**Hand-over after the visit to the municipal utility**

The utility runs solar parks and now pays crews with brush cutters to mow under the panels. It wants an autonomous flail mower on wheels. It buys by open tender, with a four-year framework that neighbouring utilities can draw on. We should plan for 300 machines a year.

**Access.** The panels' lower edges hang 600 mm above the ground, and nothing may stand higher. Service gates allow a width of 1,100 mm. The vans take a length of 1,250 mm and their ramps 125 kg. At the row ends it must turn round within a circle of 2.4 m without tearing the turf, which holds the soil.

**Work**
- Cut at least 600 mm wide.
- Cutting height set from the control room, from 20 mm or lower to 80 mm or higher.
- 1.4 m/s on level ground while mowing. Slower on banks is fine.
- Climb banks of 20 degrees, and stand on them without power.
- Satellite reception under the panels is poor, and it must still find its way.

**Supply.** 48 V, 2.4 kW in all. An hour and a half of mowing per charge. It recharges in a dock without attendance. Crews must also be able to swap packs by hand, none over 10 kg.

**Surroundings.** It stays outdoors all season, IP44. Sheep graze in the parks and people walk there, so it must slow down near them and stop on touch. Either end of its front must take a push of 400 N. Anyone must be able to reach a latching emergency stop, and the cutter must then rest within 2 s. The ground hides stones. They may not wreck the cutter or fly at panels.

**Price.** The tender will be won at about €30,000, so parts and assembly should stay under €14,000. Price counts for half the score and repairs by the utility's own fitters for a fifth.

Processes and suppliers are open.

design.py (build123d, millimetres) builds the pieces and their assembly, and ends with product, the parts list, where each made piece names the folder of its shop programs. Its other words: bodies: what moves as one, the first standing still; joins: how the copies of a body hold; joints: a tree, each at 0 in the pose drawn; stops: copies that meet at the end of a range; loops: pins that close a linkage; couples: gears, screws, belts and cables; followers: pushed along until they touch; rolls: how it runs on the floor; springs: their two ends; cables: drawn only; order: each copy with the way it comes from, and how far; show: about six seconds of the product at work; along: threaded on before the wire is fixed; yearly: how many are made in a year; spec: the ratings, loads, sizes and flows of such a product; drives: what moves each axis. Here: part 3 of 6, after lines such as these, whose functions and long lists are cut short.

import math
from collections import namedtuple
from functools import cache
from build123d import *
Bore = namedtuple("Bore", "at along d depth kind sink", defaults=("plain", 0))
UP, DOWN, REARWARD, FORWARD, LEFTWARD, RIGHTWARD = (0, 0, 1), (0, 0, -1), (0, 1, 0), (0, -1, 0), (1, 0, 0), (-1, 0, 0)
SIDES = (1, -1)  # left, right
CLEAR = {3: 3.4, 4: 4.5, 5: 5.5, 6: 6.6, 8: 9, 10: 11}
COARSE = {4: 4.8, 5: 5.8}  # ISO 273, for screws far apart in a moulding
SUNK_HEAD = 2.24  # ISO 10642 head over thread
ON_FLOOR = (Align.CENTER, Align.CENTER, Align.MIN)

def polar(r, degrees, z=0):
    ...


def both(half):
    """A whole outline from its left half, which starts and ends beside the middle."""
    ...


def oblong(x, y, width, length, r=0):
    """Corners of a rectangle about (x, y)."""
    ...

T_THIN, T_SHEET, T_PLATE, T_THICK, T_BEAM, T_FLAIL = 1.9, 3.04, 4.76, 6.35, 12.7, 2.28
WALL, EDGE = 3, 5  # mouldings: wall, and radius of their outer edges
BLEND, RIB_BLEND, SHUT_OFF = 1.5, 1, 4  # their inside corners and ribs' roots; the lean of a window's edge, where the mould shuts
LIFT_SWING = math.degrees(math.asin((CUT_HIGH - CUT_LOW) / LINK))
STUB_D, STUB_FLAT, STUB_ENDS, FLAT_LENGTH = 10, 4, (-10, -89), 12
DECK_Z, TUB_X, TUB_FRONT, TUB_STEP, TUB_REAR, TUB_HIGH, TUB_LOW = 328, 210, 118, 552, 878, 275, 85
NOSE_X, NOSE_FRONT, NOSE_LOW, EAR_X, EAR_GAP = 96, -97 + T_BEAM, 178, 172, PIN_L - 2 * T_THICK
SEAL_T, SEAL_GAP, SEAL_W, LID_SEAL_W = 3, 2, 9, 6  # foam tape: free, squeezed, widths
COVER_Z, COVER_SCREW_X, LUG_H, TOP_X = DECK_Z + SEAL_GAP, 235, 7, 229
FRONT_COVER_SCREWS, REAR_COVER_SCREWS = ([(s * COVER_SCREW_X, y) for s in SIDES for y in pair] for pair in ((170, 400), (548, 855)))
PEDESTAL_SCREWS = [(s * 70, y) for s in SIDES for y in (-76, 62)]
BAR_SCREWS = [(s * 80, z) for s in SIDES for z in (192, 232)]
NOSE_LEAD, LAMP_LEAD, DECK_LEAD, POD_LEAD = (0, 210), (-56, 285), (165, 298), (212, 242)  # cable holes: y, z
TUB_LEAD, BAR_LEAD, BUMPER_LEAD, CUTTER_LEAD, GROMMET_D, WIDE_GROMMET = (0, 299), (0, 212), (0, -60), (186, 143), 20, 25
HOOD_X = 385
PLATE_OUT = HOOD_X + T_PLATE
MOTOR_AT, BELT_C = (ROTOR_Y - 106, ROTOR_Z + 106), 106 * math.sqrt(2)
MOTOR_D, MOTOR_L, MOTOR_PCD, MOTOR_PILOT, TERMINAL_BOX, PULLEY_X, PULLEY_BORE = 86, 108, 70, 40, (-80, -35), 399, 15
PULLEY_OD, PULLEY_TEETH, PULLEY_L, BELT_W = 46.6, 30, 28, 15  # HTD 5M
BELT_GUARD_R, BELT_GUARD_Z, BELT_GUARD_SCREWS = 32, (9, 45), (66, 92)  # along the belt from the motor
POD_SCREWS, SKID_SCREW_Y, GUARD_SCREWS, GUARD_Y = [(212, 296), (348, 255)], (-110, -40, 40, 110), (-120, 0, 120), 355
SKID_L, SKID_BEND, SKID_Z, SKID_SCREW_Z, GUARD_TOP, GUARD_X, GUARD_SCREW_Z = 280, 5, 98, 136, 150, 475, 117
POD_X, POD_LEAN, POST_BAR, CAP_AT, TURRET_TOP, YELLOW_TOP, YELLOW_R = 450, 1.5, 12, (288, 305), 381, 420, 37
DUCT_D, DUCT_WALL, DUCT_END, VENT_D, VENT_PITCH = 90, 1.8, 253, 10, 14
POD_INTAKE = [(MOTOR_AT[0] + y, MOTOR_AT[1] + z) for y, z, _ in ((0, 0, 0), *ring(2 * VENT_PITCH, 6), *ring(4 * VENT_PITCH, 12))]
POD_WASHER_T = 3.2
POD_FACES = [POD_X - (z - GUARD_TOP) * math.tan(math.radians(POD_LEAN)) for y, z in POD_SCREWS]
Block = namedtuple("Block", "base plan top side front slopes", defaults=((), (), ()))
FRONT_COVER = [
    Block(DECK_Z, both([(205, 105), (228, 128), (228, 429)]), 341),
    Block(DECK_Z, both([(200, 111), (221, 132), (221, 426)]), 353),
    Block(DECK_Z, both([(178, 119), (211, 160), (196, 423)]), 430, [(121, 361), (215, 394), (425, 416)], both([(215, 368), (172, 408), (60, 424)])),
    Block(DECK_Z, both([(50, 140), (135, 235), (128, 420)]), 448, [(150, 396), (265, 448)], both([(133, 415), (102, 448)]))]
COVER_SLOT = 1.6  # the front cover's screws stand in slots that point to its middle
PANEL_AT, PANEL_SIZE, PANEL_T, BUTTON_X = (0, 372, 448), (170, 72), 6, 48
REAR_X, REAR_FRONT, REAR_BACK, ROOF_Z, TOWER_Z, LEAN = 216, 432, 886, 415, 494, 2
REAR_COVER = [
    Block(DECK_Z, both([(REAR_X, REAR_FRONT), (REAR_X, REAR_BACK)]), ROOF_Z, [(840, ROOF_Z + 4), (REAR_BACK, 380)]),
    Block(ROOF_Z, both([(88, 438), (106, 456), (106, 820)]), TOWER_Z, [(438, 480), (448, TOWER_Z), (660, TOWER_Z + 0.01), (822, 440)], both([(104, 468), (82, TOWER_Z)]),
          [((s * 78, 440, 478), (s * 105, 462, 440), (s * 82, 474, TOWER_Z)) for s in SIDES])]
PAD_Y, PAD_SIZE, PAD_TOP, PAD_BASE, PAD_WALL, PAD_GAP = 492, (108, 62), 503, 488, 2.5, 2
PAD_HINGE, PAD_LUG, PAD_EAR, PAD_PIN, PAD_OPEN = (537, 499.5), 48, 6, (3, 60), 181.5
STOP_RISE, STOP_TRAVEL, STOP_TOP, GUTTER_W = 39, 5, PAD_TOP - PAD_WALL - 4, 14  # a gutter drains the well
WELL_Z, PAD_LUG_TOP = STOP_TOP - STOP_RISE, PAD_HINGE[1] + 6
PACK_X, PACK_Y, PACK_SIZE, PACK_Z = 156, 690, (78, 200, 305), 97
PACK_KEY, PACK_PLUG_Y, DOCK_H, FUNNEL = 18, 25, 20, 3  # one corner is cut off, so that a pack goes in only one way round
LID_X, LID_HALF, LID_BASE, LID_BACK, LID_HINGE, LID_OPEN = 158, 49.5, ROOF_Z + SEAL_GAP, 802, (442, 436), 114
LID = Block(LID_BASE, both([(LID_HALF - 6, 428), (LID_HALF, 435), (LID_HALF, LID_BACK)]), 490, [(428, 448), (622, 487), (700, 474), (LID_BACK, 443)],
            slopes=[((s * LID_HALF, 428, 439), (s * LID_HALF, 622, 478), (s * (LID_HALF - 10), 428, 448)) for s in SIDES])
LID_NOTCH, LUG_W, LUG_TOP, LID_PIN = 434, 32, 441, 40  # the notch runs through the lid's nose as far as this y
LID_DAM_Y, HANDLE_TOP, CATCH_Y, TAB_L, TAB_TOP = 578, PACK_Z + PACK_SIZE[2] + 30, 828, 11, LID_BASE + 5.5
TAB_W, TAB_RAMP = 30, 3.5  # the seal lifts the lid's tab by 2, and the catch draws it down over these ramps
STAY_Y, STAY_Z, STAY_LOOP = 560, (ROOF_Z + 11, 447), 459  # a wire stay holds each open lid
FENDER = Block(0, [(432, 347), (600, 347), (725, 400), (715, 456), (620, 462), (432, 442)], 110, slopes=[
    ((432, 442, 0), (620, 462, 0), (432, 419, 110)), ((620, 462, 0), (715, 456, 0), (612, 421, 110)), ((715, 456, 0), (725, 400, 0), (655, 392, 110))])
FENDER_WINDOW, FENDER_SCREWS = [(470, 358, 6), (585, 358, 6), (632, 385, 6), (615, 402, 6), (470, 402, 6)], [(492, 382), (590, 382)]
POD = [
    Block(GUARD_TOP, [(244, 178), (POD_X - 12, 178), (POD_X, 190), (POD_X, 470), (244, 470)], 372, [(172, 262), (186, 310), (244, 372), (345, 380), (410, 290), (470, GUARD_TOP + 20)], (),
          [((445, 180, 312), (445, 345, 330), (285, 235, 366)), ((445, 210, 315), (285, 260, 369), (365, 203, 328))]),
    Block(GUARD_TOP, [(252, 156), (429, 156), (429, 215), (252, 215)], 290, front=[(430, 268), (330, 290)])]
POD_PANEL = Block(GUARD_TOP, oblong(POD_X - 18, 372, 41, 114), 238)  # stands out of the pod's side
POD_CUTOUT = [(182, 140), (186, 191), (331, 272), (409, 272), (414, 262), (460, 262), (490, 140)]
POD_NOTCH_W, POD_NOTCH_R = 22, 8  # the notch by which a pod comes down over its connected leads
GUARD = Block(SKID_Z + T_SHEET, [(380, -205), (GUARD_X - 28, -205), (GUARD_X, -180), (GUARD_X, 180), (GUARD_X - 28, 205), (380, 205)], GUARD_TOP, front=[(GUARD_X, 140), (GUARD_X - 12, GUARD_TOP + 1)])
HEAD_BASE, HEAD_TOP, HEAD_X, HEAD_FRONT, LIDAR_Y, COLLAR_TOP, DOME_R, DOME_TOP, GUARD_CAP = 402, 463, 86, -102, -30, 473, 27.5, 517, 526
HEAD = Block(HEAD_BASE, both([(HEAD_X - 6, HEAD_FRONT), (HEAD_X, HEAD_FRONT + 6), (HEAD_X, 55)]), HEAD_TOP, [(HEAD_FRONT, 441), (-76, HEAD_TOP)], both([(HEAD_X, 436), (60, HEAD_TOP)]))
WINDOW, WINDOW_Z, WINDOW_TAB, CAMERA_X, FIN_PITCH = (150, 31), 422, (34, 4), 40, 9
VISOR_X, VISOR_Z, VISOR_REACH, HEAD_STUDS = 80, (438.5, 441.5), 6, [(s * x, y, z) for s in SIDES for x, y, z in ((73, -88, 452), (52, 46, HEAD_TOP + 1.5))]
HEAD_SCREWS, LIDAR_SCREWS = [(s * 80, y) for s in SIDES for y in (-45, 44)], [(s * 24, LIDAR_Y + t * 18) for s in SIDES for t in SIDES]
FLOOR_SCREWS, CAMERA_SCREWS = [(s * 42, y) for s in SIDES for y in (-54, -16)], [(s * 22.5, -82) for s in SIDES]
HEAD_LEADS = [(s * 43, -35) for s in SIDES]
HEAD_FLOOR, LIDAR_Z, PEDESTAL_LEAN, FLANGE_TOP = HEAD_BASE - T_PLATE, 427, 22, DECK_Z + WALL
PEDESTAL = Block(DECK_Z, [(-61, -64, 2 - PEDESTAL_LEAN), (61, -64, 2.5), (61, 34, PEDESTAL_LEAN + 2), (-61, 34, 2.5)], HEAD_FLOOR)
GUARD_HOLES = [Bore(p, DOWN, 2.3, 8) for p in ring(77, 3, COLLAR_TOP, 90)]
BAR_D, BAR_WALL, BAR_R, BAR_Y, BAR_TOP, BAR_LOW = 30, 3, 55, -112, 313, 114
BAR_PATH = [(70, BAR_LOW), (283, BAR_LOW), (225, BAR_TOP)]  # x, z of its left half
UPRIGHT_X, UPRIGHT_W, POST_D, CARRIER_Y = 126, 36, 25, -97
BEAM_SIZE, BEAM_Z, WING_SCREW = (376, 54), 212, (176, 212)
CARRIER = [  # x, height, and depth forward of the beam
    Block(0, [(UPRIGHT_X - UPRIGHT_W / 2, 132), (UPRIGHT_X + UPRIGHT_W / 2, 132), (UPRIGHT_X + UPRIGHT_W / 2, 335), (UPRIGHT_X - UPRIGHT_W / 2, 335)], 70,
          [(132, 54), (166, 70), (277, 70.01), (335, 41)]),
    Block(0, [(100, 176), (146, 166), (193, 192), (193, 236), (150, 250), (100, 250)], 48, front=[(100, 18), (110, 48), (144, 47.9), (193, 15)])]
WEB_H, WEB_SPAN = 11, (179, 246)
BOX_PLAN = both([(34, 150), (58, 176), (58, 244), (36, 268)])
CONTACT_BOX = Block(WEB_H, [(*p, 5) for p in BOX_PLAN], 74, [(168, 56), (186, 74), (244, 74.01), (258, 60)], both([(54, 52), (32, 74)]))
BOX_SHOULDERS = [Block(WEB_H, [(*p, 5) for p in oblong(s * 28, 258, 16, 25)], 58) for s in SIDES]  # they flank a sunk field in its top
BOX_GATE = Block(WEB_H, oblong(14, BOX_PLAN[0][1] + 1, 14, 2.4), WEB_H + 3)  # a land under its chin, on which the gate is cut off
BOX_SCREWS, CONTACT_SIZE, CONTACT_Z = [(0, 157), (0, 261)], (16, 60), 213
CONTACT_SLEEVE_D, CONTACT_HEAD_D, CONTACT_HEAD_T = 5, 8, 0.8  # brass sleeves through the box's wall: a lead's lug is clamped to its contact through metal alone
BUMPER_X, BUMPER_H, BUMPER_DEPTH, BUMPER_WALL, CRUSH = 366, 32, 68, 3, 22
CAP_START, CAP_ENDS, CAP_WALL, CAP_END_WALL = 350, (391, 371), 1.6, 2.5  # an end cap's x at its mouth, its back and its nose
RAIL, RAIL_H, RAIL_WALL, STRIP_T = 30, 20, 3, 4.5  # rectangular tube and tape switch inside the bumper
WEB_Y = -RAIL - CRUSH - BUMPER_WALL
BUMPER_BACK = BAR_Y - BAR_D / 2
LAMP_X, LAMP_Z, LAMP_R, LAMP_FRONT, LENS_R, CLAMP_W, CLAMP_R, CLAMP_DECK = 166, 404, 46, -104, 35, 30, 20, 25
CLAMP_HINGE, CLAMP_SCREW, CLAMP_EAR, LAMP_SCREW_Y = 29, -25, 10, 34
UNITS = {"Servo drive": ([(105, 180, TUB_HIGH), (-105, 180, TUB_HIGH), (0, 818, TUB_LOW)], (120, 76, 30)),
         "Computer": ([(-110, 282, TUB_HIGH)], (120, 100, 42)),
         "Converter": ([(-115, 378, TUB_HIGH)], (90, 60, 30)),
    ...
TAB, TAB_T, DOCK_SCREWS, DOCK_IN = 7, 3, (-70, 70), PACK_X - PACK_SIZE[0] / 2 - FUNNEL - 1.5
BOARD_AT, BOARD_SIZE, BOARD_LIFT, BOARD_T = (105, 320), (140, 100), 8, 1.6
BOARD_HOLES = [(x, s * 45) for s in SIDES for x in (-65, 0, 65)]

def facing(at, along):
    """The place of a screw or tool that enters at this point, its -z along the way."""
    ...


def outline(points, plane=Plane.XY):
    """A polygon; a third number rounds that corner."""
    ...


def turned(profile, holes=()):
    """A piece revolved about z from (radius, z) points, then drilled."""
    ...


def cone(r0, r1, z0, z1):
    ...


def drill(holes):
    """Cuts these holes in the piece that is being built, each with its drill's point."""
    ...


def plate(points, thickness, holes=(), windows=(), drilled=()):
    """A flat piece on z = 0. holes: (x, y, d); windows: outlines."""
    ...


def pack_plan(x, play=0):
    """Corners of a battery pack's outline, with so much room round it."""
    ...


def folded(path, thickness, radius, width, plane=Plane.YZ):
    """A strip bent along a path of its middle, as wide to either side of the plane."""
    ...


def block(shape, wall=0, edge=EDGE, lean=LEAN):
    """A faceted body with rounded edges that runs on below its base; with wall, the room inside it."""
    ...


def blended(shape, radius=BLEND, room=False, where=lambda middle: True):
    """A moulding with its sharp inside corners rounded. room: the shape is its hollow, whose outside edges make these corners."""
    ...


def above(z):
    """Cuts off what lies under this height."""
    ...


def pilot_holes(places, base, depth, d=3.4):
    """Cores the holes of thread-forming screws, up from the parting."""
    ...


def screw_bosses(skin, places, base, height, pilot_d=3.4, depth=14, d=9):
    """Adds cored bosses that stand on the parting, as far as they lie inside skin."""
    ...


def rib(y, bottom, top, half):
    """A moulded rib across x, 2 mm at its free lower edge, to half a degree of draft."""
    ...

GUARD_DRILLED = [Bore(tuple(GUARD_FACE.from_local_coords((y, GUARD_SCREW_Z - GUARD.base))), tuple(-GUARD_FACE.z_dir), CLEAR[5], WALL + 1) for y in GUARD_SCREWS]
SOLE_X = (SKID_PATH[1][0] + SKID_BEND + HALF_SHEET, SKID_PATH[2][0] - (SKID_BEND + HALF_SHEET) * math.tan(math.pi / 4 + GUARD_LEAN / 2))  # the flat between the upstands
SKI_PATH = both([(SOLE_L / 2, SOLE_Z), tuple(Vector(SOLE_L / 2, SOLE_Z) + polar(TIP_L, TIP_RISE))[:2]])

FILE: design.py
def make_cutter_shaft():
    seat = PULLEY_X - HOOD_X
    with BuildPart() as shaft:
        add(turned([(0, 8.1 - MOTOR_L), (9, 8.1 - MOTOR_L), (9, seat), (7.49, seat), (7.49, seat + PULLEY_L, 0.5), (0, seat + PULLEY_L)]))
        with Locations((PULLEY_BORE / 2 + 1, 0, seat + PULLEY_L)):
            Box(4, PULLEY_BORE, 2 * FLAT_LENGTH, mode=Mode.SUBTRACT)
    return shaft.part


PULLEY_HOLES = [Bore((16.5, 0, PULLEY_L - 4), RIGHTWARD, 5, 10, "tap")]


def make_pulley(flanged):
    """Only the motor's has flanges, so that the belt slides on to the rotor's from the side."""
    teeth = [(25.5, 0), (25.5, 1.5), (PULLEY_OD / 2, 1.5), (PULLEY_OD / 2, 18.5), (25.5, 18.5), (25.5, 20)] if flanged else [(PULLEY_OD / 2, 0, 0.5), (PULLEY_OD / 2, 20, 0.5)]
    with BuildPart() as pulley:
        add(turned([(PULLEY_BORE / 2, 0, 0.3), *teeth, (16.5, 20), (16.5, PULLEY_L), (PULLEY_BORE / 2, PULLEY_L)]))
        with Locations((0, 0, 10)), PolarLocations(PULLEY_OD / 2 - 0.6, PULLEY_TEETH):
            Cylinder(1.55, 17 if flanged else 20, mode=Mode.SUBTRACT)
        with Locations(facing(*PULLEY_HOLES[0][:2])):
            Hole(2.5, 10)
    return pulley.part

def make_belt():
    with BuildPart() as belt:
        with BuildSketch(Plane.XY.offset(10)):
            with Locations((BELT_C / 2, 0)):
                SlotCenterToCenter(BELT_C, PULLEY_OD + 3.5)
                SlotCenterToCenter(BELT_C, PULLEY_OD, mode=Mode.SUBTRACT)
        extrude(amount=BELT_W / 2, both=True)
    return belt.part


def belt_guard_body(wall):
    with BuildPart() as body:
        with BuildSketch(Plane.XY.offset(BELT_GUARD_Z[0])):
            with Locations((BELT_C / 2, 0)):
                SlotCenterToCenter(BELT_C, 2 * (BELT_GUARD_R - wall))
        extrude(amount=BELT_GUARD_Z[1] - BELT_GUARD_Z[0] - wall, taper=1.5)
        fillet(body.edges().group_by(Axis.Z)[-1], 4 - wall)
    return body.part


def make_belt_guard():
    """A cup over both pulleys, on two posts between the belt's runs."""
    top = BELT_GUARD_Z[1]
    with BuildPart() as guard:
        add(belt_guard_body(0))
        add(belt_guard_body(2.5), mode=Mode.SUBTRACT)
        with Locations(*((x, 0) for x in BELT_GUARD_SCREWS)):
            add(cone(4.3, 4.8, 0, top - 1))
            add(cone(CLEAR[4] / 2 + 0.4, CLEAR[4] / 2, 0, top), mode=Mode.SUBTRACT)
    return guard.part


def post_holes(k):
    return [Bore((0, 0, PLATE_OUT), UP, 5, 12, "tap"), Bore((0, 0, POD_FACES[k] - WALL - 0.2), DOWN, 5, 12, "tap")]


def make_pod_post(k):
    foot, head = (h.at[2] for h in post_holes(k))
    return turned([(0, foot), (POST_BAR / 2, foot), (POST_BAR / 2, head), (0, head)], post_holes(k))


# ======== covers

def fused(shapes, wall=0):
    with BuildPart() as body:
        for shape in shapes:
            add(block(shape, wall))
    return body.part


@cache
def front_cover_skin():
    with BuildPart() as skin:
        add(blended(fused(FRONT_COVER)))
        for x, y in FRONT_COVER_SCREWS:  # lugs outside the seal
            add(block(Block(DECK_Z, oblong(x - math.copysign(2, x), y, 15, 14), DECK_Z + LUG_H), edge=2))
        above(COVER_Z)
    return skin.part


def cover_feet(places, r=4.5):
    """Feet under the screws, which stop the squeeze of the seal."""
    with Locations(*places):
        add(cone(r - 0.1, r, DECK_Z, COVER_Z))


def make_front_cover():
    middle = sum(y for _, y in FRONT_COVER_SCREWS) / len(FRONT_COVER_SCREWS)
    with BuildPart() as cover:
        add(front_cover_skin())
        add(fused(FRONT_COVER, WALL), mode=Mode.SUBTRACT)
        cover_feet(FRONT_COVER_SCREWS, 5)
        with BuildSketch(Plane.XY.offset(DECK_Z)):
            with Locations(*(Pos(x, y) * Rot(0, 0, math.degrees(math.atan2(y - middle, x))) for x, y in FRONT_COVER_SCREWS)):
                SlotCenterToCenter(COVER_SLOT, COARSE[4])
        extrude(amount=LUG_H, taper=0.6, mode=Mode.SUBTRACT)
        with Locations(*((s * BUTTON_X, *PANEL_AT[1:]) for s in SIDES)):
            Hole(11.2, WALL + 1)
    return cover.part


def make_panel():
    with BuildPart() as panel:
        with BuildSketch():
            RectangleRounded(*PANEL_SIZE, 24)
        extrude(amount=PANEL_T)
        with Locations(*((s * BUTTON_X, 0) for s in SIDES)):
            Hole(11.2)
    return panel.part


def make_button():
    return turned([(0, 5), (11, 5), (12, 3.5), (17, 3.5, 1.5), (17, 0), (11, 0), (11, -22), (8, -22), (8, -36), (0, -36)])


def make_panel_nut(d):
    with BuildPart() as nut:
        with BuildSketch():
            RegularPolygon(d / 2 + 2.5, 6, major_radius=False)
        extrude(amount=-4)
        Hole(d / 2)
    return nut.part


def rear_cover_body(wall):
    with BuildPart() as body:
        add(fused(REAR_COVER, wall))
        with BuildSketch(Plane.XY.offset(WELL_Z - wall)):  # well of the stop pad
            with Locations((0, PAD_Y)):
                RectangleRounded(PAD_SIZE[0] + 2 * (PAD_GAP + wall), PAD_SIZE[1] + 2 * (PAD_GAP + wall), 6 + wall)
        extrude(amount=45, taper=-1, mode=Mode.SUBTRACT)
        extrude(outline(oblong(PAD_SIZE[0] / 2 + 20, PAD_Y, 70, GUTTER_W + 2 * wall), Plane.XY.offset(WELL_Z - wall)), 45, taper=-1, mode=Mode.SUBTRACT)
    with BuildPart() as hinged:
        add(blended(body.part, room=True, where=lambda p: p.Z > TOWER_Z - 2 * WALL) if wall else blended(body.part))
        for s in SIDES:  # hinge lugs of the lids
            add(block(Block(ROOF_Z, oblong(s * LID_X, LID_HINGE[0], LUG_W, 13), LUG_TOP), wall))
        add(block(Block(TOWER_Z, oblong(0, PAD_HINGE[0], PAD_LUG, 13), PAD_LUG_TOP), wall, edge=4))  # hinge lug of the pad
    return hinged.part


@cache
def rear_cover_skin():
    with BuildPart() as skin:
        add(rear_cover_body(0))
        for x, y in REAR_COVER_SCREWS:  # bosses on webs outside the seal
            add(block(Block(DECK_Z, oblong(x - math.copysign(10, x), y, 22, 4.5), DECK_Z + 12), edge=1))
        with Locations(*REAR_COVER_SCREWS):
            add(cone(5, 4.75, COVER_Z, DECK_Z + 13))
        with Locations(*((s * LID_X, STAY_Y) for s in SIDES)):  # bosses of the stays
            add(cone(4.7, 4.5, ROOF_Z - 1, STAY_Z[0]))
            add(cone(1.65, 1.75, STAY_Z[0] - 10.5, STAY_Z[0]), mode=Mode.SUBTRACT)
        for s in SIDES:  # the lids' tabs rest on these ribs
            extrude(outline(oblong(s * LID_X, LID_BACK + 7, 24, 2.4), Plane.XY.offset(ROOF_Z)), SEAL_GAP, taper=2)
        above(COVER_Z)
    return skin.part


FENDER_SEAT = Plane((REAR_X, 0, DECK_Z), REARWARD, (math.cos(math.radians(LEAN)), 0, math.sin(math.radians(LEAN)))).location * Pos(0, -DECK_Z)
FENDER_SEATS = [FENDER_SEAT, Plane((-REAR_X, 0, DECK_Z), FORWARD, (-math.cos(math.radians(LEAN)), 0, math.sin(math.radians(LEAN)))).location * Pos(0, -DECK_Z)]
REAR_COVER_HOLES = [*(Bore(tuple((seat * Pos(s * y, z)).position), tuple(-Plane(seat).z_dir), 5, WALL + 1) for s, seat in zip(SIDES, FENDER_SEATS) for y, z in FENDER_SCREWS),
                    *(Bore((s * (LID_X + LUG_W / 2), *LID_HINGE), (-s, 0, 0), 4, LUG_W + 1) for s in SIDES),
                    *(Bore((s * PAD_LUG / 2, *PAD_HINGE), (-s, 0, 0), PAD_PIN[0], PAD_LUG / 2 + 0.5) for s in SIDES)]


def make_rear_cover(drilled=True):
    with BuildPart() as room:
        add(rear_cover_body(WALL))
        for x in (s * LID_X + t * 15 for s in SIDES for t in SIDES):  # ribs under the catches
            extrude(outline(oblong(x, CATCH_Y + 12, 2, 92), Plane.XY.offset(ROOF_Z - 16)), 16, taper=-0.7, mode=Mode.SUBTRACT)
    with BuildPart() as cover:
        add(rear_cover_skin())
        cover_feet(REAR_COVER_SCREWS)
        pilot_holes(REAR_COVER_SCREWS, DECK_Z, 10)
        add(room.part, mode=Mode.SUBTRACT)
        with Locations(*((s * LID_X, CATCH_Y, ROOF_Z) for s in SIDES)):
            Hole(4.2, WALL + 1)
        for s in SIDES:
            extrude(outline(pack_plan(s * PACK_X, 1.5), Plane((0, PACK_Y, ROOF_Z))), -WALL, mode=Mode.SUBTRACT)
        with Locations((0, PAD_Y, WELL_Z)):
            Hole(11.2, WALL + 1)
        drill(REAR_COVER_HOLES if drilled else [])
    return cover.part


@cache
def lid_skin():
    with BuildPart() as skin:
        add(block(LID))
        foot, tip = TAB_TOP - TAB_RAMP, LID_BACK + TAB_L
        add(block(Block(LID_BASE, oblong(0, tip - 6.5, TAB_W, 13), TAB_TOP, [(tip - 6, TAB_TOP), (tip, foot)], both([(TAB_W / 2, foot), (5, TAB_TOP)])), edge=0.5))  # the catch rides up this tab
        above(LID_BASE)
    return skin.part


LID_HOLES = [Bore((s * LID_HALF, *LID_HINGE), (-s, 0, 0), 4.2, LID_HALF - LUG_W / 2) for s in SIDES]


def make_battery_lid(drilled=True):
    gap = LUG_W / 2 + 0.4
    with BuildPart() as room:
        add(block(LID, WALL))
        for s in SIDES:  # knuckles beside the lug
            extrude(outline([(s * x, z) for x, z in ((gap + 0.2, 430), (gap + 3, 430), (gap + 3.2, 460), (gap, 460))], Plane.XZ.offset(-420)), -29, mode=Mode.SUBTRACT)
        add(rib(LID_DAM_Y, LID_BASE - 1, LID.top, LID_HALF), mode=Mode.SUBTRACT)  # closes the seal's loop
        add([rib(PACK_Y + s * 35, HANDLE_TOP + 1.5, LID.top, LID_HALF) for s in SIDES], mode=Mode.SUBTRACT)  # keep the pack on its contacts
    with BuildPart() as lid:
        add(lid_skin())
        split(bisect_by=Plane((0, LID_HINGE[0], ROOF_Z), z_dir=(0, 6, 14)), keep=Keep.TOP)  # the nose swings clear of the roof
        add(blended(room.part, RIB_BLEND, room=True, where=lambda p: abs(p.X) > gap + 2 and p.Z > LID_HINGE[1] or p.Y > STAY_Y and p.Z > HANDLE_TOP + 2), mode=Mode.SUBTRACT)
        screw_bosses(block(LID, WALL / 2), [(0, STAY_Y)], STAY_Z[1], 40, depth=24, d=8.5)
        extrude(outline(oblong(0, LID_NOTCH - 10, 2 * gap, 20), Plane.XY.offset(460)), -46, taper=-0.6, mode=Mode.SUBTRACT)
        drill(LID_HOLES if drilled else [])
    return lid.part


def make_catch_base():
    with BuildPart() as base:
        add(turned([(0, 5.8), (12, 5.8, 0.5), (12, 0), (4, 0), (4, -16, 0.8), (0, -16)]))
        add(cone(6.05, 6.05, 1.5, 4), mode=Mode.SUBTRACT)
        add(cone(4.05, 4.05, 4, 7), mode=Mode.SUBTRACT)
    return base.part


def make_catch_knob():
    """Its arm points forward, over the lid's tab."""
    under = TAB_TOP - ROOF_Z
    with BuildPart() as knob:
        add(turned([(0, 1.55), (6, 1.55), (6, 3.95), (4, 3.95), (4, under), (12, under), (11, under + 14, 2), (0, under + 14)]))
        with BuildSketch(Plane.XY.offset(under)):
            with Locations((0, -9)):
                SlotOverall(30, 14, rotation=90)
        extrude(amount=6)
    return knob.part


@cache
def fender_skin():
    with BuildPart() as skin:
        add(block(FENDER))
        above(0)
        with BuildSketch(Plane.XY.offset(FENDER.top)):  # frame round the window
            add(outline(FENDER_WINDOW))
            offset(amount=3)
        extrude(amount=1.2, taper=10)
        extrude(outline(FENDER_WINDOW, Plane.XY.offset(FENDER.top + 2)), -3, taper=1, mode=Mode.SUBTRACT)
        with Locations(*FENDER_SCREWS):  # the screw posts are cored from behind the window
            add(cone(4, 5.2, 14, FENDER.top), mode=Mode.SUBTRACT)
    return skin.part


def make_fender(side):
    with BuildPart() as room:
        add(block(FENDER, WALL))
        with Locations(*FENDER_SCREWS):
            add(turned([(0, -1), (4.5, -1), (4.7, 11), (6.5, 13), (7.7, FENDER.top), (0, FENDER.top)]), mode=Mode.SUBTRACT)
    with BuildPart() as fender:
        add(fender_skin())
        add(room.part, mode=Mode.SUBTRACT)
        with Locations(*FENDER_SCREWS):
            add(cone(1.75, 1.6, 0, 11), mode=Mode.SUBTRACT)
        if side < 0:
            mirror(about=Plane.YZ, mode=Mode.REPLACE)
    return fender.part


def make_fender_window():
    with BuildPart() as window:
        with BuildSketch():
            add(outline(FENDER_WINDOW))
            offset(amount=-0.5)
        extrude(amount=3)
    return window.part


def pad_body(wall):
    with BuildPart() as body:
        with BuildSketch(Plane.XY.offset(PAD_BASE)):
            RectangleRounded(PAD_SIZE[0] - 2 * wall, PAD_SIZE[1] - 2 * wall, 6 - wall)
        extrude(amount=PAD_TOP - PAD_BASE - wall, taper=1)
        chamfer(body.edges().group_by(Axis.Z)[-1], 3 - wall / 2)
    return body.part


PAD_EAR_X, PAD_REACH = PAD_LUG / 2 + 0.3 + PAD_EAR / 2, PAD_HINGE[0] - PAD_Y
PAD_HOLES = [Bore((s * (PAD_EAR_X + PAD_EAR / 2), PAD_REACH, PAD_HINGE[1]), (-s, 0, 0), PAD_PIN[0] + 0.2, PAD_EAR + 1) for s in SIDES]


@cache
def pad_skin():
    with BuildPart() as skin:
        add(pad_body(0))
        for s in SIDES:  # hinge ears
            add(block(Block(PAD_BASE, oblong(s * PAD_EAR_X, PAD_REACH - 8.2, PAD_EAR, 24), PAD_TOP), edge=1, lean=1))
        above(PAD_BASE)
        with BuildSketch(Plane.XY.offset(PAD_TOP)):  # a sunk field inside its rim
            RectangleRounded(PAD_SIZE[0] - 16, PAD_SIZE[1] - 16, 3)
        extrude(amount=-0.6, taper=30, mode=Mode.SUBTRACT)
    return skin.part


def make_stop_pad(drilled=True):
    under = 2 * PAD_HINGE[1] - PAD_TOP
    with BuildPart() as shell:
        add(pad_skin())
        add(pad_body(PAD_WALL), mode=Mode.SUBTRACT)
        with BuildPart(mode=Mode.SUBTRACT):  # the ears stand over the roof
            with Locations((0, PAD_REACH, PAD_BASE)):
                Box(PAD_SIZE[0], 2 * PAD_REACH - PAD_SIZE[1] + 2, under - PAD_BASE, align=ON_FLOOR)
            add(pad_body(0), mode=Mode.SUBTRACT)
        add(rib(0, STOP_TOP, PAD_TOP - 2, PAD_SIZE[0] / 2 - 2))  # lies on the stop's head
        add([Rot(0, 0, 90) * rib(s * PAD_EAR_X, PAD_BASE + 2, PAD_TOP - 2, PAD_SIZE[1] / 2 - 2) for s in SIDES])
    with BuildPart() as pad:
        add(blended(shell.part, RIB_BLEND, where=lambda p: abs(p.Z - PAD_TOP + PAD_WALL) < 0.01 and (abs(p.Y) < 2 or abs(abs(p.X) - PAD_EAR_X) < 2)))
        drill(PAD_HOLES if drilled else [])
    return pad.part


def make_stop_switch():
    with BuildPart() as switch:
        add(turned([(0, 11), (14.75, 11, 1), (14.75, 0), (11, 0), (11, -22), (10, -22), (10, -47), (0, -47)]))
        add(cone(9, 9, -10 - STOP_TRAVEL, -7), mode=Mode.SUBTRACT)
        add(cone(8.05, 8.05, -8, 12), mode=Mode.SUBTRACT)
    return switch.part


def make_stop_plunger():
    return turned([(0, -10), (8.9, -10), (8.9, -7), (8, -7), (8, 20), (15, 20, 1), (15, STOP_RISE, 4), (0, STOP_RISE)])


def pod_body(wall):
    with BuildPart() as body:
        for shape in POD:
            add(block(shape, wall, edge=9, lean=POD_LEAN))
        add(block(POD_PANEL, wall, edge=3.5, lean=POD_LEAN))
        with Locations(CAP_AT):  # turret of the antenna
            add(cone(YELLOW_R + 1 - wall, YELLOW_R - 2 - wall, 335, TURRET_TOP - wall))
    return blended(body.part, room=bool(wall), where=lambda p: p.Z > GUARD_TOP)


@cache
def pod_skin():
    with BuildPart() as skin:
        add(pod_body(0))
        above(GUARD_TOP)
    return skin.part


YELLOW_SCREWS = [(0, s * 21) for s in SIDES]


def pod_holes(side):
    (y0, z0), (y1, z1) = POD[0].side[3:5]
    back = Plane((310, (y0 + y1) / 2, (z0 + z1) / 2), LEFTWARD, (0, z0 - z1, y1 - y0))
    outlets = [Bore(tuple(back.from_local_coords(((n - 2.5) * VENT_PITCH, m * VENT_PITCH))), tuple(-back.z_dir), VENT_D, WALL + 1) for n in range(6) for m in range(-2, 2)]
    vents = [*(Bore((246, *p), LEFTWARD, VENT_D, 8) for p in POD_INTAKE), *outlets]
    return [Bore((side * (POD_FACES[0] + 0.15), *POD_SCREWS[0]), (-side, 0, 0), CLEAR[5], WALL + 1),
            Bore((side * (POD_FACES[1] - 0.2), *POD_SCREWS[1]), (-side, 0, 0), CLEAR[5], WALL + 1, sink=5 * SUNK_HEAD), *(vents if side > 0 else [])]


def make_pod_washer():
    sink = 5 * SUNK_HEAD / 2
    return turned([(CLEAR[5] / 2, 0), (7.5, 0), (7.5, POD_WASHER_T, 1.2), (sink, POD_WASHER_T), (CLEAR[5] / 2, POD_WASHER_T - sink + CLEAR[5] / 2)])


def pod_opening():
    """The room for hood, end plate and leads, through the pod's inner wall and its back; it widens downward."""
    top, lean = max(z for _, z in POD_CUTOUT), math.tan(math.radians(SHUT_OFF))
    half, foot = POD_NOTCH_W / 2, POD_CUTOUT[1][1] - POD_LEAD[1]
    notch = both([(half + (half - foot) * lean, foot), (half, half, POD_NOTCH_R)])
    with BuildPart() as opening:
        extrude(outline(POD_CUTOUT, Plane.YZ.offset(200)), POD_X - 200)
        extrude(outline(notch, Plane.YZ.offset(200) * Pos(POD_LEAD)), CAP_AT[0] - 200)
        split(bisect_by=Plane((PLATE_OUT + 1.5, 0, top), z_dir=(1, 0, lean)), keep=Keep.BOTTOM)
    return opening.part


def make_pod(side, drilled=True):
    with BuildPart() as pod:
        add(pod_skin())
        add(pod_body(WALL), mode=Mode.SUBTRACT)
        add(pod_opening(), mode=Mode.SUBTRACT)
        with Locations((*CAP_AT, TURRET_TOP)):
            Hole(6.2, WALL + 1)
            with Locations(*YELLOW_SCREWS):
                Hole(2.5, WALL + 1)
        if side < 0:
            mirror(about=Plane.YZ, mode=Mode.REPLACE)
        drill(pod_holes(side) if drilled else [])
    return pod.part


def yellow_body(wall):
    high = YELLOW_TOP - TURRET_TOP
    return turned([(0, -wall), (YELLOW_R - wall, -wall), (YELLOW_R - 0.5 - wall, 10 - wall / 2), (YELLOW_R - 4 - wall, 13 - wall / 2), (26 - wall, high - wall, 3), (0, high - wall)])


@cache
def yellow_skin():
    with BuildPart() as skin:
        add(yellow_body(0))
        rib = loft([outline(oblong(31.5, 0, 7, 3), Plane.XY.offset(9)), outline(oblong(26.8, 0, 3, 2.2), Plane.XY.offset(34))], mode=Mode.PRIVATE)
        with PolarLocations(0, 18):
            add(rib)
        add(cone(17, 18, YELLOW_TOP - TURRET_TOP - 0.7, YELLOW_TOP - TURRET_TOP), mode=Mode.SUBTRACT)  # sunk field in its top
    return skin.part


def make_yellow_cap():
    with BuildPart() as cap:
        add(yellow_skin())
        add(blended(yellow_body(2.5), room=True, where=lambda p: p.Z > 0), mode=Mode.SUBTRACT)
        screw_bosses(yellow_body(1), YELLOW_SCREWS, 0, 38, depth=36, d=7.5)
    return cap.part


def make_antenna():
    return turned([(0, 32), (13, 32, 3), (14, 0), (6, 0), (6, -12), (0, -12)])


@cache
def guard_skin():
    with BuildPart() as skin:
        add(block(GUARD))
        with Locations(*((x, s * y) for s in SIDES for x, y in ((GUARD_X - 6.5, 184.5), (GUARD_X - 1.3, 172)))):  # ribs down its corners
            add(cone(2.6, 1.6, GUARD.base, GUARD_TOP - 12))
        above(GUARD.base)
        for s in SIDES:  # seams across its top
            extrude(outline([(s * 50, GUARD_TOP - 1), (s * 50 + 2, GUARD_TOP + 1), (s * 50 - 2, GUARD_TOP + 1)], Plane.YZ), GUARD_X, mode=Mode.SUBTRACT)
    return skin.part


GUARD_EDGE = Plane((PLATE_OUT + 7, 0, GUARD_TOP), z_dir=(1, 0, math.tan(math.radians(SHUT_OFF))))


def ski_openings():
    """The skid's tips come out under the guard's ends."""
    return [block(Block(GUARD.base, oblong(SOLE_X[1] - 47.4, s * 210, 100, 80), GUARD_TOP, [(s * y, z + WALL) for y, z in SKI_PATH[:2]]), edge=1, lean=SHUT_OFF) for s in SIDES]


def make_guard(drilled=True):
    with BuildPart() as guard:
        add(guard_skin())
        add(block(GUARD, WALL), mode=Mode.SUBTRACT)
        split(bisect_by=GUARD_EDGE, keep=Keep.TOP)
        extrude(outline(oblong(400, 0, 78, 130, 6), Plane.XY.offset(GUARD_TOP)), -WALL, mode=Mode.SUBTRACT)  # clears the belt's guard
        add(ski_openings(), mode=Mode.SUBTRACT)
        drill(GUARD_DRILLED if drilled else [])
    return guard.part


# ======== sensor head

PEDESTAL_FOOT = Block(DECK_Z, [(-86, -86, 0), (86, -86, 2), (86, 72, PEDESTAL_LEAN + 3), (-86, 72, 2)], FLANGE_TOP)
PLINTH = Block(DECK_Z, [(-83, -62, 0), (83, -62, 8), (83, 55, PEDESTAL_LEAN + 2), (-83, 55, 8)], 364, [(-62, 337), (10, 364)])
ARCH_X, ARCH_TOP = 26, 384
BRIDGE_POCKET = Block(372, [(-ARCH_X, -75.5, -PEDESTAL_LEAN - 1), (ARCH_X, -75.5, -1), (ARCH_X, 10, PEDESTAL_LEAN - 1), (-ARCH_X, 10, -1)], HEAD_BASE + 5)
PEDESTAL_DRILLED = [*(Bore((*p, FLANGE_TOP), DOWN, CLEAR[4], WALL + 1) for p in PEDESTAL_SCREWS), *(Bore((*p, HEAD_FLOOR), DOWN, CLEAR[4], WALL + 1) for p in FLOOR_SCREWS),
                    *(Bore((*p, HEAD_FLOOR), DOWN, GROMMET_D + 3, WALL + 1) for p in HEAD_LEADS)]


def arch(wall):
    with BuildPart() as tunnel:
        extrude(outline(both([(ARCH_X + wall, DECK_Z - 5), (ARCH_X - 0.8 + wall, 372 + wall / 2, 3 + wall), (12 + wall / 2, ARCH_TOP + wall, 3 + wall)]), Plane.XZ), 120, both=True)
    return tunnel.part


@cache
def pedestal_skin():
    with BuildPart() as pocket:
        add(block(BRIDGE_POCKET, edge=2))
        add(arch(WALL), mode=Mode.SUBTRACT)
    with BuildPart() as body:
        add(block(PEDESTAL, edge=4))
        add(block(PLINTH, edge=4))
        add(block(PEDESTAL_FOOT, edge=1))
        above(DECK_Z)
    with BuildPart() as skin:
        add(blended(body.part))
        add(blended(pocket.part, RIB_BLEND, room=True), mode=Mode.SUBTRACT)
    return skin.part


def gap_end(y, top, way):
    """Two points down the pedestal's front (-1) or back (1), which stands at y: just outside the wall at this height, and further out below."""
    wall, flare = (math.tan(math.radians(PEDESTAL_LEAN + way * draft)) for draft in (LEAN, SHUT_OFF))
    start = y - (top - DECK_Z) * wall + way / 2
    return [(start, top), (start + (top - DECK_Z) * flare, DECK_Z)]


def pedestal_gap():
    """The room between the legs, out through the front, the back and the plinth."""
    front = gap_end(PEDESTAL.plan[0][1], ARCH_TOP + 1, -1)
    back, plinth = gap_end(PEDESTAL.plan[2][1], ARCH_TOP + 1, 1), gap_end(PLINTH.plan[2][1], PLINTH.top + 0.5, 1)
    with BuildPart() as gap:
        for points in ([*front[::-1], *back], [(0, DECK_Z), (0, plinth[0][1]), *plinth]):
            extrude(outline(points, Plane.YZ), 2 * ARCH_X, both=True)
        add(arch(0), mode=Mode.INTERSECT)
    return gap.part


def make_pedestal(drilled=True):
    """Two hollow legs that lean forward, on one flange."""
    with BuildPart() as room:
        add([block(PEDESTAL, WALL, edge=4), block(PLINTH, WALL, edge=4)])
        extrude(outline(both([(ARCH_X + WALL - 0.5, DECK_Z - 20), (ARCH_X + WALL + 0.6, HEAD_BASE)]), Plane.XZ), 120, both=True, mode=Mode.SUBTRACT)
    with BuildPart() as pedestal:
        add(pedestal_skin())
        add([blended(room.part, room=True, where=lambda p: p.Z > DECK_Z), pedestal_gap()], mode=Mode.SUBTRACT)
        drill(PEDESTAL_DRILLED if drilled else [])
    return pedestal.part


HEAD_FLOOR_HOLES = [*(Bore((*p, 0), UP, 4, T_PLATE + 1, "tap") for p in FLOOR_SCREWS), *(Bore((*p, 0), UP, CLEAR[3], T_PLATE + 1, sink=3 * SUNK_HEAD) for p in LIDAR_SCREWS + CAMERA_SCREWS)]


def make_head_floor():
    return plate(oblong(0, -23.5, 2 * HEAD_X - 2, 154, 8), T_PLATE, [*((*p, 5) for p in HEAD_SCREWS), *((*p, GROMMET_D) for p in HEAD_LEADS)], drilled=HEAD_FLOOR_HOLES)


def head_body(wall):
    with BuildPart() as body:
        add(block(HEAD, wall, edge=4, lean=1))
        with Locations((0, LIDAR_Y)):
            add(cone(48 - wall, 44 - wall, HEAD_TOP - 8, COLLAR_TOP - wall))
    return blended(body.part, room=bool(wall), where=lambda p: p.Z > HEAD_TOP - 7)


WINDOW_PLANE = Plane.XZ.offset(-HEAD_FRONT - 1.6)


def window_outline(z=0, play=0):
    """The window's corners, with the tab that reaches into its lower edge."""
    x, low, high = WINDOW[0] / 2 + play, z - WINDOW[1] / 2 - play, z + WINDOW[1] / 2 + play
    tab = WINDOW_TAB[0] / 2 - play
    return both([(tab - WINDOW_TAB[1], low + WINDOW_TAB[1]), (tab, low), (x, low, 2), (x, high, 2)])


@cache
def head_skin():
    with BuildPart() as skin:
        add(head_body(0))
        above(HEAD_BASE)
        with BuildSketch(Plane.XY.offset(443)):  # cooling ribs over the window
            with Locations((0, -86)), GridLocations(FIN_PITCH, 0, 12, 1):
                Rectangle(4, 26)
            with Locations((0, -86)), GridLocations(13 * FIN_PITCH, 0, 2, 1):  # and their frame
                Rectangle(5, 26)
            with Locations((0, -97.5)):
                Rectangle(13 * FIN_PITCH, 3)
        ribs = extrude(amount=21, taper=1, mode=Mode.PRIVATE)
        add(ribs.split(Plane((0, HEAD_FRONT, 445), z_dir=(0, -22, 26)), Keep.BOTTOM))
        for s in SIDES:  # and in steps down each shoulder
            for k in range(4):
                extrude(outline(oblong(s * (HEAD_X - 7.5 - 5.5 * k), 1, 10, 72 - 2 * k), Plane.XY.offset(435 + 6 * k)), 9.5, taper=3)
        loft([outline(oblong(0, sum(VISOR_Z) / 2, 2 * (VISOR_X - taper), VISOR_Z[1] - VISOR_Z[0] - taper / 5), Plane.XZ.offset(reach - HEAD_FRONT))
              for reach, taper in ((-3, 0), (VISOR_REACH, 4))])  # visor
        for x, y, z in HEAD_STUDS:  # screw heads, moulded on
            with Locations((x, y, z)):
                add(cone(4, 3.6, -8, 0))
                add(cone(1.4, 1.7, -1.2, 0), mode=Mode.SUBTRACT)
        extrude(outline(window_outline(WINDOW_Z, 0.5), WINDOW_PLANE), 3, mode=Mode.SUBTRACT)
    return skin.part


def make_head_shell():
    with BuildPart() as shell:
        add(head_skin())
        add(head_body(WALL), mode=Mode.SUBTRACT)
        screw_bosses(block(HEAD, WALL / 2, edge=4, lean=1), HEAD_SCREWS, HEAD_BASE, 50, depth=36, d=8.5)
        boss = extrude(outline(oblong(39.5, 0, 8.4, 6.4), Plane.XY.offset(COLLAR_TOP - 8)), 6, taper=-1, mode=Mode.PRIVATE)
        with Locations((0, LIDAR_Y)), PolarLocations(0, 3, start_angle=90):  # for the screws of the lidar's guard
            add(boss)
        with Locations((0, LIDAR_Y, COLLAR_TOP)):
            Hole(33, WALL + 1)
            with Locations(*(h.at[:2] for h in GUARD_HOLES)):
                Hole(GUARD_HOLES[0].d / 2, GUARD_HOLES[0].depth + 1)
        with Locations(*(WINDOW_PLANE * Pos(s * CAMERA_X, WINDOW_Z) for s in SIDES)):
            Hole(11, WALL)
    return shell.part


def make_window():
    return plate(window_outline(), 2)


def make_lidar_guard():
    """A ring, an arch and a cap over the dome."""
    centre = DOME_TOP - DOME_R
    with BuildPart() as guard:
        add(turned([(33, COLLAR_TOP), (43, COLLAR_TOP), (42, COLLAR_TOP + 4), (33, COLLAR_TOP + 4)]))
        add(turned([(0, DOME_TOP + 3), (18, DOME_TOP + 3), (18, GUARD_CAP, 3), (0, GUARD_CAP)]))
        with BuildPart(mode=Mode.PRIVATE) as hoop:
            with BuildSketch(Plane.XZ):
                with BuildLine():
                    Spline((37.5, COLLAR_TOP + 2), (33, centre + 10), (14, DOME_TOP + 5.5), tangents=((-0.1, 1), (-1, 0.25)))
                trace(line_width=5)
            extrude(amount=5, both=True)
        with PolarLocations(0, 2):
            add(hoop.part)
        with Locations(*(h.at for h in GUARD_HOLES)):
            Hole(1.7, 5)
    return guard.part


LIDAR_HOLES = [Bore((x, y - LIDAR_Y, LIDAR_Z), UP, 3, 6, "tap") for x, y in LIDAR_SCREWS]
CAMERA_HOLES = [Bore((*p, HEAD_BASE), UP, 3, 5, "tap") for p in CAMERA_SCREWS]


def make_lidar():
    with BuildPart() as lidar:
        extrude(outline(oblong(0, 0, 65, 65, 8), Plane.XY.offset(LIDAR_Z)), 28)
        add(turned([(0, LIDAR_Z + 28), (32, LIDAR_Z + 28), (32, COLLAR_TOP + 7, 2), (0, COLLAR_TOP + 7)]))
        drill(LIDAR_HOLES)
    return lidar.part


def make_lidar_dome():
    with BuildPart() as dome:
        add(cone(DOME_R, DOME_R, COLLAR_TOP + 7, DOME_TOP - DOME_R))
        with Locations((0, 0, DOME_TOP - DOME_R)):
            Sphere(DOME_R, arc_size1=0, align=ON_FLOOR)
    return dome.part


def make_camera():
    with BuildPart() as camera:
        with Locations((0, CAMERA_SCREWS[0][1], HEAD_BASE)):
            Box(112, 22, 32, align=ON_FLOOR)
        with Locations(*(Plane.XZ * Pos(s * CAMERA_X, WINDOW_Z, 94) for s in SIDES)):
            Cylinder(8, 5)
        drill(CAMERA_HOLES)
    return camera.part


# ======== bull bar, lamps and bumper

def tube_along(points, radius, d, wall, plane):
    with BuildPart() as tube:
        with BuildLine(plane) as path:
            FilletPolyline(*points, radius=radius)
        way = Wire(path.edges())
        with BuildSketch(Plane(way @ 0, z_dir=way % 0)):
            Circle(d / 2)
            Circle(d / 2 - wall, mode=Mode.SUBTRACT)
        sweep(path=way)
    return tube.part


BAR_PLANE = Plane.XZ.offset(-BAR_Y)
BAR_HOLES = [Bore((s * UPRIGHT_X, BUMPER_BACK, BAR_TOP), REARWARD, 4.7, BAR_WALL + 2) for s in SIDES]
POST_Y = NOSE_FRONT + POST_D / 2
POST_PATH = [(BAR_Y, BAR_LOW), (POST_Y, BAR_LOW + 34), (POST_Y, BAR_TOP - 34), (BAR_Y, BAR_TOP)]
POST_BEND, POST_WALL, POST_SHORT = 56, 2.5, 10.5


def make_bull_bar():
    with BuildPart() as bar:
        add(tube_along(both(BAR_PATH), BAR_R, BAR_D, BAR_WALL, BAR_PLANE))
        drill(BAR_HOLES)
    return bar.part


def post_path():
    """The inner tube's centre line as it is bent, with the length that its saddles take."""
    low, high = (Vector(a) + (Vector(b) - Vector(a)).normalized() * POST_SHORT for a, b in (POST_PATH[:2], POST_PATH[:1:-1]))
    return [tuple(low)[:2], *POST_PATH[1:3], tuple(high)[:2]]


def make_inner_tube():
    with BuildPart() as post:
        add(tube_along(post_path(), POST_BEND, POST_D, POST_WALL, Plane.YZ))
        with Locations(*(Plane.YZ * Pos(p) for p in POST_PATH[::3])):  # saddles that lie on the bar
            Cylinder(BAR_D / 2, 2 * POST_D, mode=Mode.SUBTRACT)
    return post.part


BEAM_HOLES = [Bore((s * WING_SCREW[0], WING_SCREW[1], T_BEAM), DOWN, 5, T_BEAM + 1, "tap") for s in SIDES]


def make_bar_beam():
    return plate(oblong(0, BEAM_Z, *BEAM_SIZE, 14), T_BEAM, [*((*p, CLEAR[6]) for p in BAR_SCREWS), (*BAR_LEAD, 24)], drilled=BEAM_HOLES)


def make_bumper_rail():
    with BuildPart() as rail:
        with Locations((0, -RAIL / 2)):
            Box(2 * BUMPER_X, RAIL, RAIL_H)
            Box(2 * BUMPER_X, RAIL - 2 * RAIL_WALL, RAIL_H - 2 * RAIL_WALL, mode=Mode.SUBTRACT)
        drill(RAIL_HOLES)
    return rail.part


RAIL_HOLES = [Bore((0, 0, 0), FORWARD, 8, RAIL_WALL + 1)]


def d_section(grow=0):
    """The bumper's outline in y and z, its flat back on y = 0."""
    r = BUMPER_H / 2 + grow
    with BuildSketch() as section:
        with Locations((BUMPER_H / 2 - BUMPER_DEPTH, 0)):
            Circle(r)
            Rectangle(BUMPER_DEPTH - BUMPER_H / 2 + grow, 2 * r, align=(Align.MIN, Align.CENTER))
    return section.sketch


def bumper_section():
    """A hollow D: the rail's slot, a chamber that crushes, and a nose whose rib presses the tape switch on the web between them."""
    room = BUMPER_H - 2 * BUMPER_WALL
    with BuildSketch() as section:
        add(d_section())
        Rectangle(2 * RAIL, RAIL_H + 0.1, mode=Mode.SUBTRACT)
        with Locations((BUMPER_H / 2 - BUMPER_DEPTH, 0)):
            Circle(room / 2, mode=Mode.SUBTRACT)
        with Locations((-RAIL - CRUSH / 2 - 1, 0)):
            Rectangle(CRUSH - 2, room, mode=Mode.SUBTRACT)
        with Locations((WEB_Y, 0)):
            Rectangle(BUMPER_WALL, room, align=(Align.MIN, Align.CENTER))
        with Locations((WEB_Y - STRIP_T - 0.5, 0)):
            Rectangle(BUMPER_DEPTH + WEB_Y - STRIP_T - 2, 4, align=(Align.MAX, Align.CENTER))
    return section.sketch


def make_bumper():
    with BuildPart() as bumper:
        extrude(Plane.YZ * bumper_section(), BUMPER_X, both=True)
    return bumper.part


def make_switch_strip():
    with BuildPart() as strip:
        Box(2 * BUMPER_X - 20, STRIP_T, 7, align=(Align.CENTER, Align.MAX, Align.CENTER))
    return strip.part


def cap_body(grow, wall=0):
    """An end cap from its mouth along z, swept back from nose to rail."""
    back, nose = (x - CAP_START for x in CAP_ENDS)
    with BuildPart() as body:
        extrude(d_section(grow), back + 2)
        split(bisect_by=Plane((0, 0, back), z_dir=(nose - back, 0, BUMPER_DEPTH)).offset(-wall), keep=Keep.BOTTOM)
    return body.part


def make_bumper_cap():
    with BuildPart() as cap:
        add(cap_body(CAP_WALL))
        fillet(cap.faces().sort_by(Axis.Z)[-1].edges(), 2)
        add(cap_body(0.05, CAP_END_WALL), mode=Mode.SUBTRACT)
    return cap.part

def bar_screw_boss():
    """The wall round a bar screw's well, with its root in the web."""
    root = WEB_H - WALL
    with BuildPart() as boss:
        revolve(outline([(0, -1), (9, -1), (9.4, root, BLEND), (12, root), (12, WEB_H), (0, WEB_H)], Plane.XZ), Axis.Z)
    return boss.part


def carrier_body(wall):
    with BuildPart() as body:
        add(fused(CARRIER, wall))
        with Locations((UPRIGHT_X, BAR_TOP)):  # screw wells: on the bar, and on the beam
            add(cone(6.5 + wall, 7.2 + wall, BAR_D + WALL - wall, 70), mode=Mode.SUBTRACT)
        extrude(outline(oblong(WING_SCREW[0] - 4, WING_SCREW[1], 24 + 2 * wall, 24 + 2 * wall, 2 + wall), Plane.XY.offset(WALL - wall - 0.01 * bool(wall))), 50, taper=-3, mode=Mode.SUBTRACT)
        mirror(about=Plane.YZ)
        add(block(Block(0, oblong(0, sum(WEB_SPAN) / 2, 240, WEB_SPAN[1] - WEB_SPAN[0]), WEB_H), wall, edge=4))
        add(block(Block(0, both([(x + 2, y + math.copysign(4, y - BEAM_Z)) for x, y in BOX_PLAN[:4]]), WEB_H), wall, edge=4))
        with Locations(*BAR_SCREWS):  # their heads bear on the beam
            add(bar_screw_boss() if wall else cone(6, 7, -1, 20), mode=Mode.SUBTRACT)
    return body.part


@cache
def carrier_skin():
    with BuildPart() as skin:
        add(blended(carrier_body(0), where=lambda p: p.Z > 1 and p.Y < BAR_TOP - BAR_D))
        add([block(Block(0, oblong(s * 84, WEB_SPAN[1] - 2.3, 44, 3.4), WEB_H + 3), edge=1) for s in SIDES])  # ledges along the web
        above(0)
    return skin.part


def carrier_openings():
    """Saddles on the top tube, and notches that the inner tubes pass; both widen toward the beam."""
    r, flare = BAR_D / 2, math.tan(math.radians(SHUT_OFF))
    x, z, _ = polar(r, SHUT_OFF)
    with BuildPart() as openings:
        with BuildSketch(Plane.YZ):
            with Locations((BAR_TOP, r)):
                Circle(r)
                Polygon(*both([(x + (r + z + 1) * flare, -r - 1), (x, z)]), align=None)
        extrude(amount=200, both=True)
        for s in SIDES:
            extrude(outline([(s * UPRIGHT_X + x, z) for x, z in both([(13 + 23 * flare, -1), (13, 22)])], Plane.XZ.offset(-125)), -14)
    return openings.part


def make_bar_carrier():
    """Both uprights, their wings and the cross carrier."""
    with BuildPart() as carrier:
        add(carrier_skin())
        add(blended(carrier_body(WALL), RIB_BLEND, room=True, where=lambda p: p.Z > 1 and (abs(p.X) > WING_SCREW[0] - 24 or p.Y > BAR_TOP - BAR_D)), mode=Mode.SUBTRACT)
        add(carrier_openings(), mode=Mode.SUBTRACT)
        for d, places, z in ((COARSE[5], [(s * WING_SCREW[0], WING_SCREW[1]) for s in SIDES], WALL), (6, [(s * UPRIGHT_X, BAR_TOP) for s in SIDES], BAR_D + WALL),
                             (5, BOX_SCREWS, WEB_H), (24, [BAR_LEAD], WEB_H)):
            with Locations(*((*p, z) for p in places)):
                Hole(d / 2, WALL + 0.5)
    return carrier.part


def contact_seat(side):
    """The middle of the box's slanted cheek."""
    return Plane((side * 44, CONTACT_Z, 62), (1, 0, -side), (side, 0, 1)).location


CONTACT_SCREWS = [(0, s * 15) for s in SIDES]
BOX_HOLES = [Bore(tuple((contact_seat(s) * Pos(p)).position), (-s, 0, -1), CONTACT_SLEEVE_D + 0.2, WALL + 1) for s in SIDES for p in CONTACT_SCREWS]
CONTACT_HOLES = [Bore((*p, T_PLATE), DOWN, 3, T_PLATE + 1, "tap") for p in CONTACT_SCREWS]


@cache
def box_skin():
    with BuildPart() as skin:
        add([block(shape, edge=4) for shape in (CONTACT_BOX, *BOX_SHOULDERS)])
        add(block(BOX_GATE, edge=0.5, lean=0.5))
        above(WEB_H)
        with BuildSketch(Plane.XY.offset(48)):  # ribs under the chin
            with Locations((0, 172)), GridLocations(9, 0, 7, 1):
                Rectangle(3.5, 24)
        ribs = extrude(amount=26, taper=1, mode=Mode.PRIVATE)
        add(ribs.split(Plane((0, 168, 59), z_dir=(0, -1, 1)), Keep.BOTTOM))
    return skin.part


def make_contact_box(drilled=True):
    with BuildPart() as box:
        add(box_skin())
        add([block(shape, WALL, edge=4) for shape in (CONTACT_BOX, *BOX_SHOULDERS)], mode=Mode.SUBTRACT)
        for place, depth in zip(BOX_SCREWS, (31, 40)):
            screw_bosses(block(CONTACT_BOX, WALL / 2, edge=4), [place], WEB_H, 60, depth=depth, d=8)
        drill(BOX_HOLES if drilled else [])
    return box.part


def make_contact():
    """A charging contact: six fingers on one spine."""
    with BuildPart() as contact:
        add(plate(oblong(0, 0, *CONTACT_SIZE, 1), T_PLATE, drilled=CONTACT_HOLES))
        with Locations((0, 0, T_PLATE)), GridLocations(0, CONTACT_SIZE[1] / 6, 1, 5):
            Box(CONTACT_SIZE[0], 2.4, 3, mode=Mode.SUBTRACT)
    return contact.part


def make_contact_sleeve():
    bore, shank, head = 1.6, CONTACT_SLEEVE_D / 2, CONTACT_HEAD_D / 2
    return turned([(bore, -WALL), (shank, -WALL), (shank, 0), (head, 0), (head, CONTACT_HEAD_T), (bore, CONTACT_HEAD_T)])


def make_clamp(front):
    """One half of a lamp's clamp, about the tube's axis; the rear half carries the lamp."""
    way = -1 if front else 1
    with BuildPart() as half:
        with BuildSketch(Plane.YZ):
            Circle(CLAMP_R)
            with Locations((0, CLAMP_SCREW + 2)):
                RectangleRounded(2 * CLAMP_EAR, 20, 3)
            with Locations((0, 22)):
                Rectangle(16, 14)
            if not front:
                Polygon((0, CLAMP_DECK - 8), (LAMP_SCREW_Y + 16, CLAMP_DECK - 8), (LAMP_SCREW_Y + 16, CLAMP_DECK), (0, CLAMP_DECK), align=None)
            Circle(BAR_D / 2, mode=Mode.SUBTRACT)
            with Locations((-way * 49.3, 0)):
                Rectangle(100, 100, mode=Mode.SUBTRACT)
        extrude(amount=CLAMP_W / 2, both=True)
        with Locations(Plane.YZ * Pos(0, CLAMP_HINGE)):
            Cylinder(7.4, CLAMP_W, mode=Mode.SUBTRACT)
            for x, width in ((-11, 8), (11, 8)) if front else ((0, 13.2),):
                with Locations((0, 0, x)):
                    Cylinder(7, width)
                    with Locations((way * 4.35, -5)):
                        Box(7.3, 10, width)
            Hole(2 if front else 2.1, CLAMP_W)
        with Locations(Plane.XZ * Pos(0, CLAMP_SCREW)):
            Hole(CLEAR[4] / 2, CLAMP_EAR + 1)
        if front:
            with Locations(Rot(38, 0, 0) * Pos(0, 0, CLAMP_R)), GridLocations(13, 0, 2, 1):  # two pockets under the hinge
                Box(10, 5, 3, mode=Mode.SUBTRACT)
        else:
            with Locations((0, LAMP_SCREW_Y, CLAMP_DECK)):
                Hole(CLEAR[6] / 2, 10)
    return half.part


LAMP_HOLES = [Bore((0, BAR_TOP + CLAMP_DECK - LAMP_Z, LAMP_FRONT - BAR_Y - LAMP_SCREW_Y), REARWARD, 6, 10, "tap")]


def make_lamp_housing():
    """z forward from the bezel's face."""
    foot = BAR_TOP + CLAMP_DECK - LAMP_Z
    with BuildPart() as lamp:
        add(turned([(LENS_R + 2, 0), (LAMP_R, 0, 4), (LAMP_R, -16), (LAMP_R - 4, -18), (LAMP_R - 6, -40), (26, -56), (0, -56), (0, -36), (LENS_R - 20, -36), (LENS_R + 2, -8)]))
        with Locations((0, 0, -17)), PolarLocations(LAMP_R - 2, 4, start_angle=45):
            Cylinder(6.5, 20)
        with Locations((0, 0, -44)), GridLocations(9, 0, 7, 1):  # cooling fins
            Box(2.5, 56, 30)
        add(cone(LENS_R - 20, LENS_R + 2, -36, -8), mode=Mode.SUBTRACT)
        extrude(outline(oblong(0, (foot - LAMP_R + 6) / 2, 38, -foot - LAMP_R + 6, 3), Plane.XY.offset(-6)), -36)
        with Locations(*((0, foot + rise, -6) for rise in (9, 15))):  # steps across the foot
            Box(40, 2.5, 4, mode=Mode.SUBTRACT)
        extrude(outline(both([(17, -LENS_R - 4), (11, -LENS_R + 7)]), Plane.XY.offset(-2)), 2)
        drill(LAMP_HOLES)
    return lamp.part


def make_lamp_reflector():
    return turned([(0, -36), (LENS_R - 20, -36), (LENS_R + 2, -8), (LENS_R, -8), (LENS_R - 21, -34), (6, -34), (4, -29), (0, -29)])


# ======== electrics

def make_unit(name):
    """A bought electronic unit: a finned case on two tabs, with its terminals on top."""
    length, width, height = UNITS[name][1]
    with BuildPart() as unit:
        extrude(outline(oblong(0, 0, length, width, 3)), height)
        extrude(outline(oblong(0, 0, length + 4 * TAB, 16, 3)), TAB_T)
        with Locations(*((s * (length / 2 + TAB), 0) for s in SIDES)):
            Hole(CLEAR[4] / 2)
        with Locations((0, 0, height)):
            Box(length - 14, 14, 6, align=ON_FLOOR)
            if width > 50:
                with GridLocations(8, width / 2 + 8, int(length / 8) - 1, 2):
                    Box(2, width / 2 - 16, 4, align=ON_FLOOR)
    return unit.part


def make_dock():
    """The tray in which a pack stands: a funnel leads it on to the blind-mate contacts."""
    floor = PACK_Z - TUB_LOW
    with BuildPart() as dock:
        extrude(outline(pack_plan(0, FUNNEL + 1.5)), floor + DOCK_H)
        extrude(outline(pack_plan(0, 0.3), Plane.XY.offset(floor)), DOCK_H, mode=Mode.SUBTRACT)
        loft([outline(pack_plan(0, play), Plane.XY.offset(floor + z)) for play, z in ((0.3, DOCK_H / 2), (0.3 + FUNNEL, DOCK_H))], mode=Mode.SUBTRACT)
        with Locations((0, 0, floor)):
            with Locations((0, PACK_PLUG_Y)):
                Box(20, 50, 8, align=ON_FLOOR)
            with Locations(*((0, y) for y in DOCK_SCREWS)):
                CounterBoreHole(CLEAR[4] / 2, 5, floor - TAB_T)
    return dock.part


def make_battery():
    with BuildPart() as pack:
        extrude(outline(pack_plan(0)), PACK_SIZE[2])
        with Locations((0, PACK_PLUG_Y)):
            Box(21, 51, 8.5, align=ON_FLOOR, mode=Mode.SUBTRACT)
        add(folded(both([(70, PACK_SIZE[2] - 2), (60, HANDLE_TOP - PACK_Z - 2)]), 4, 10, 26))  # handle
    return pack.part


def make_board():
    return plate(oblong(0, 0, *BOARD_SIZE), BOARD_T, [(*p, 3.2) for p in BOARD_HOLES])


def make_standoff():
    with BuildPart() as post:
        with BuildSketch():
            RegularPolygon(2.75, 6, major_radius=False)
        extrude(amount=BOARD_LIFT)
        add(cone(1.5, 1.5, -5, 0))
        add(cone(1.5, 1.5, 2, BOARD_LIFT), mode=Mode.SUBTRACT)
    return post.part


# ======== where the copies stand

def outward(side):
    """Turns the left side's +x outward on this side."""
    return Rot(0, 0, 90 - 90 * side)


def across(side, y, z):
    """On an axis across the machine, z outward from the middle."""
    return Pos(0, y, z) * outward(side) * Plane.YZ.location


def side_plate(side, x, thickness):
    """A plate that is drawn in y and z, with its inner face at x."""
    return Plane.YZ.offset(x if side > 0 else -x - thickness).location


def link_plate(side, pivot, x, thickness=T_THICK):
    """A piece that is drawn along a deck link, about its pivot."""
    return side_plate(side, x, thickness) * Pos(pivot) * Rot(0, 0, -LIFT_SWING)


def cross_plate(y):
    """A piece that is drawn in x and z, and stands forward from y."""
    return Plane.XZ.offset(-y).location
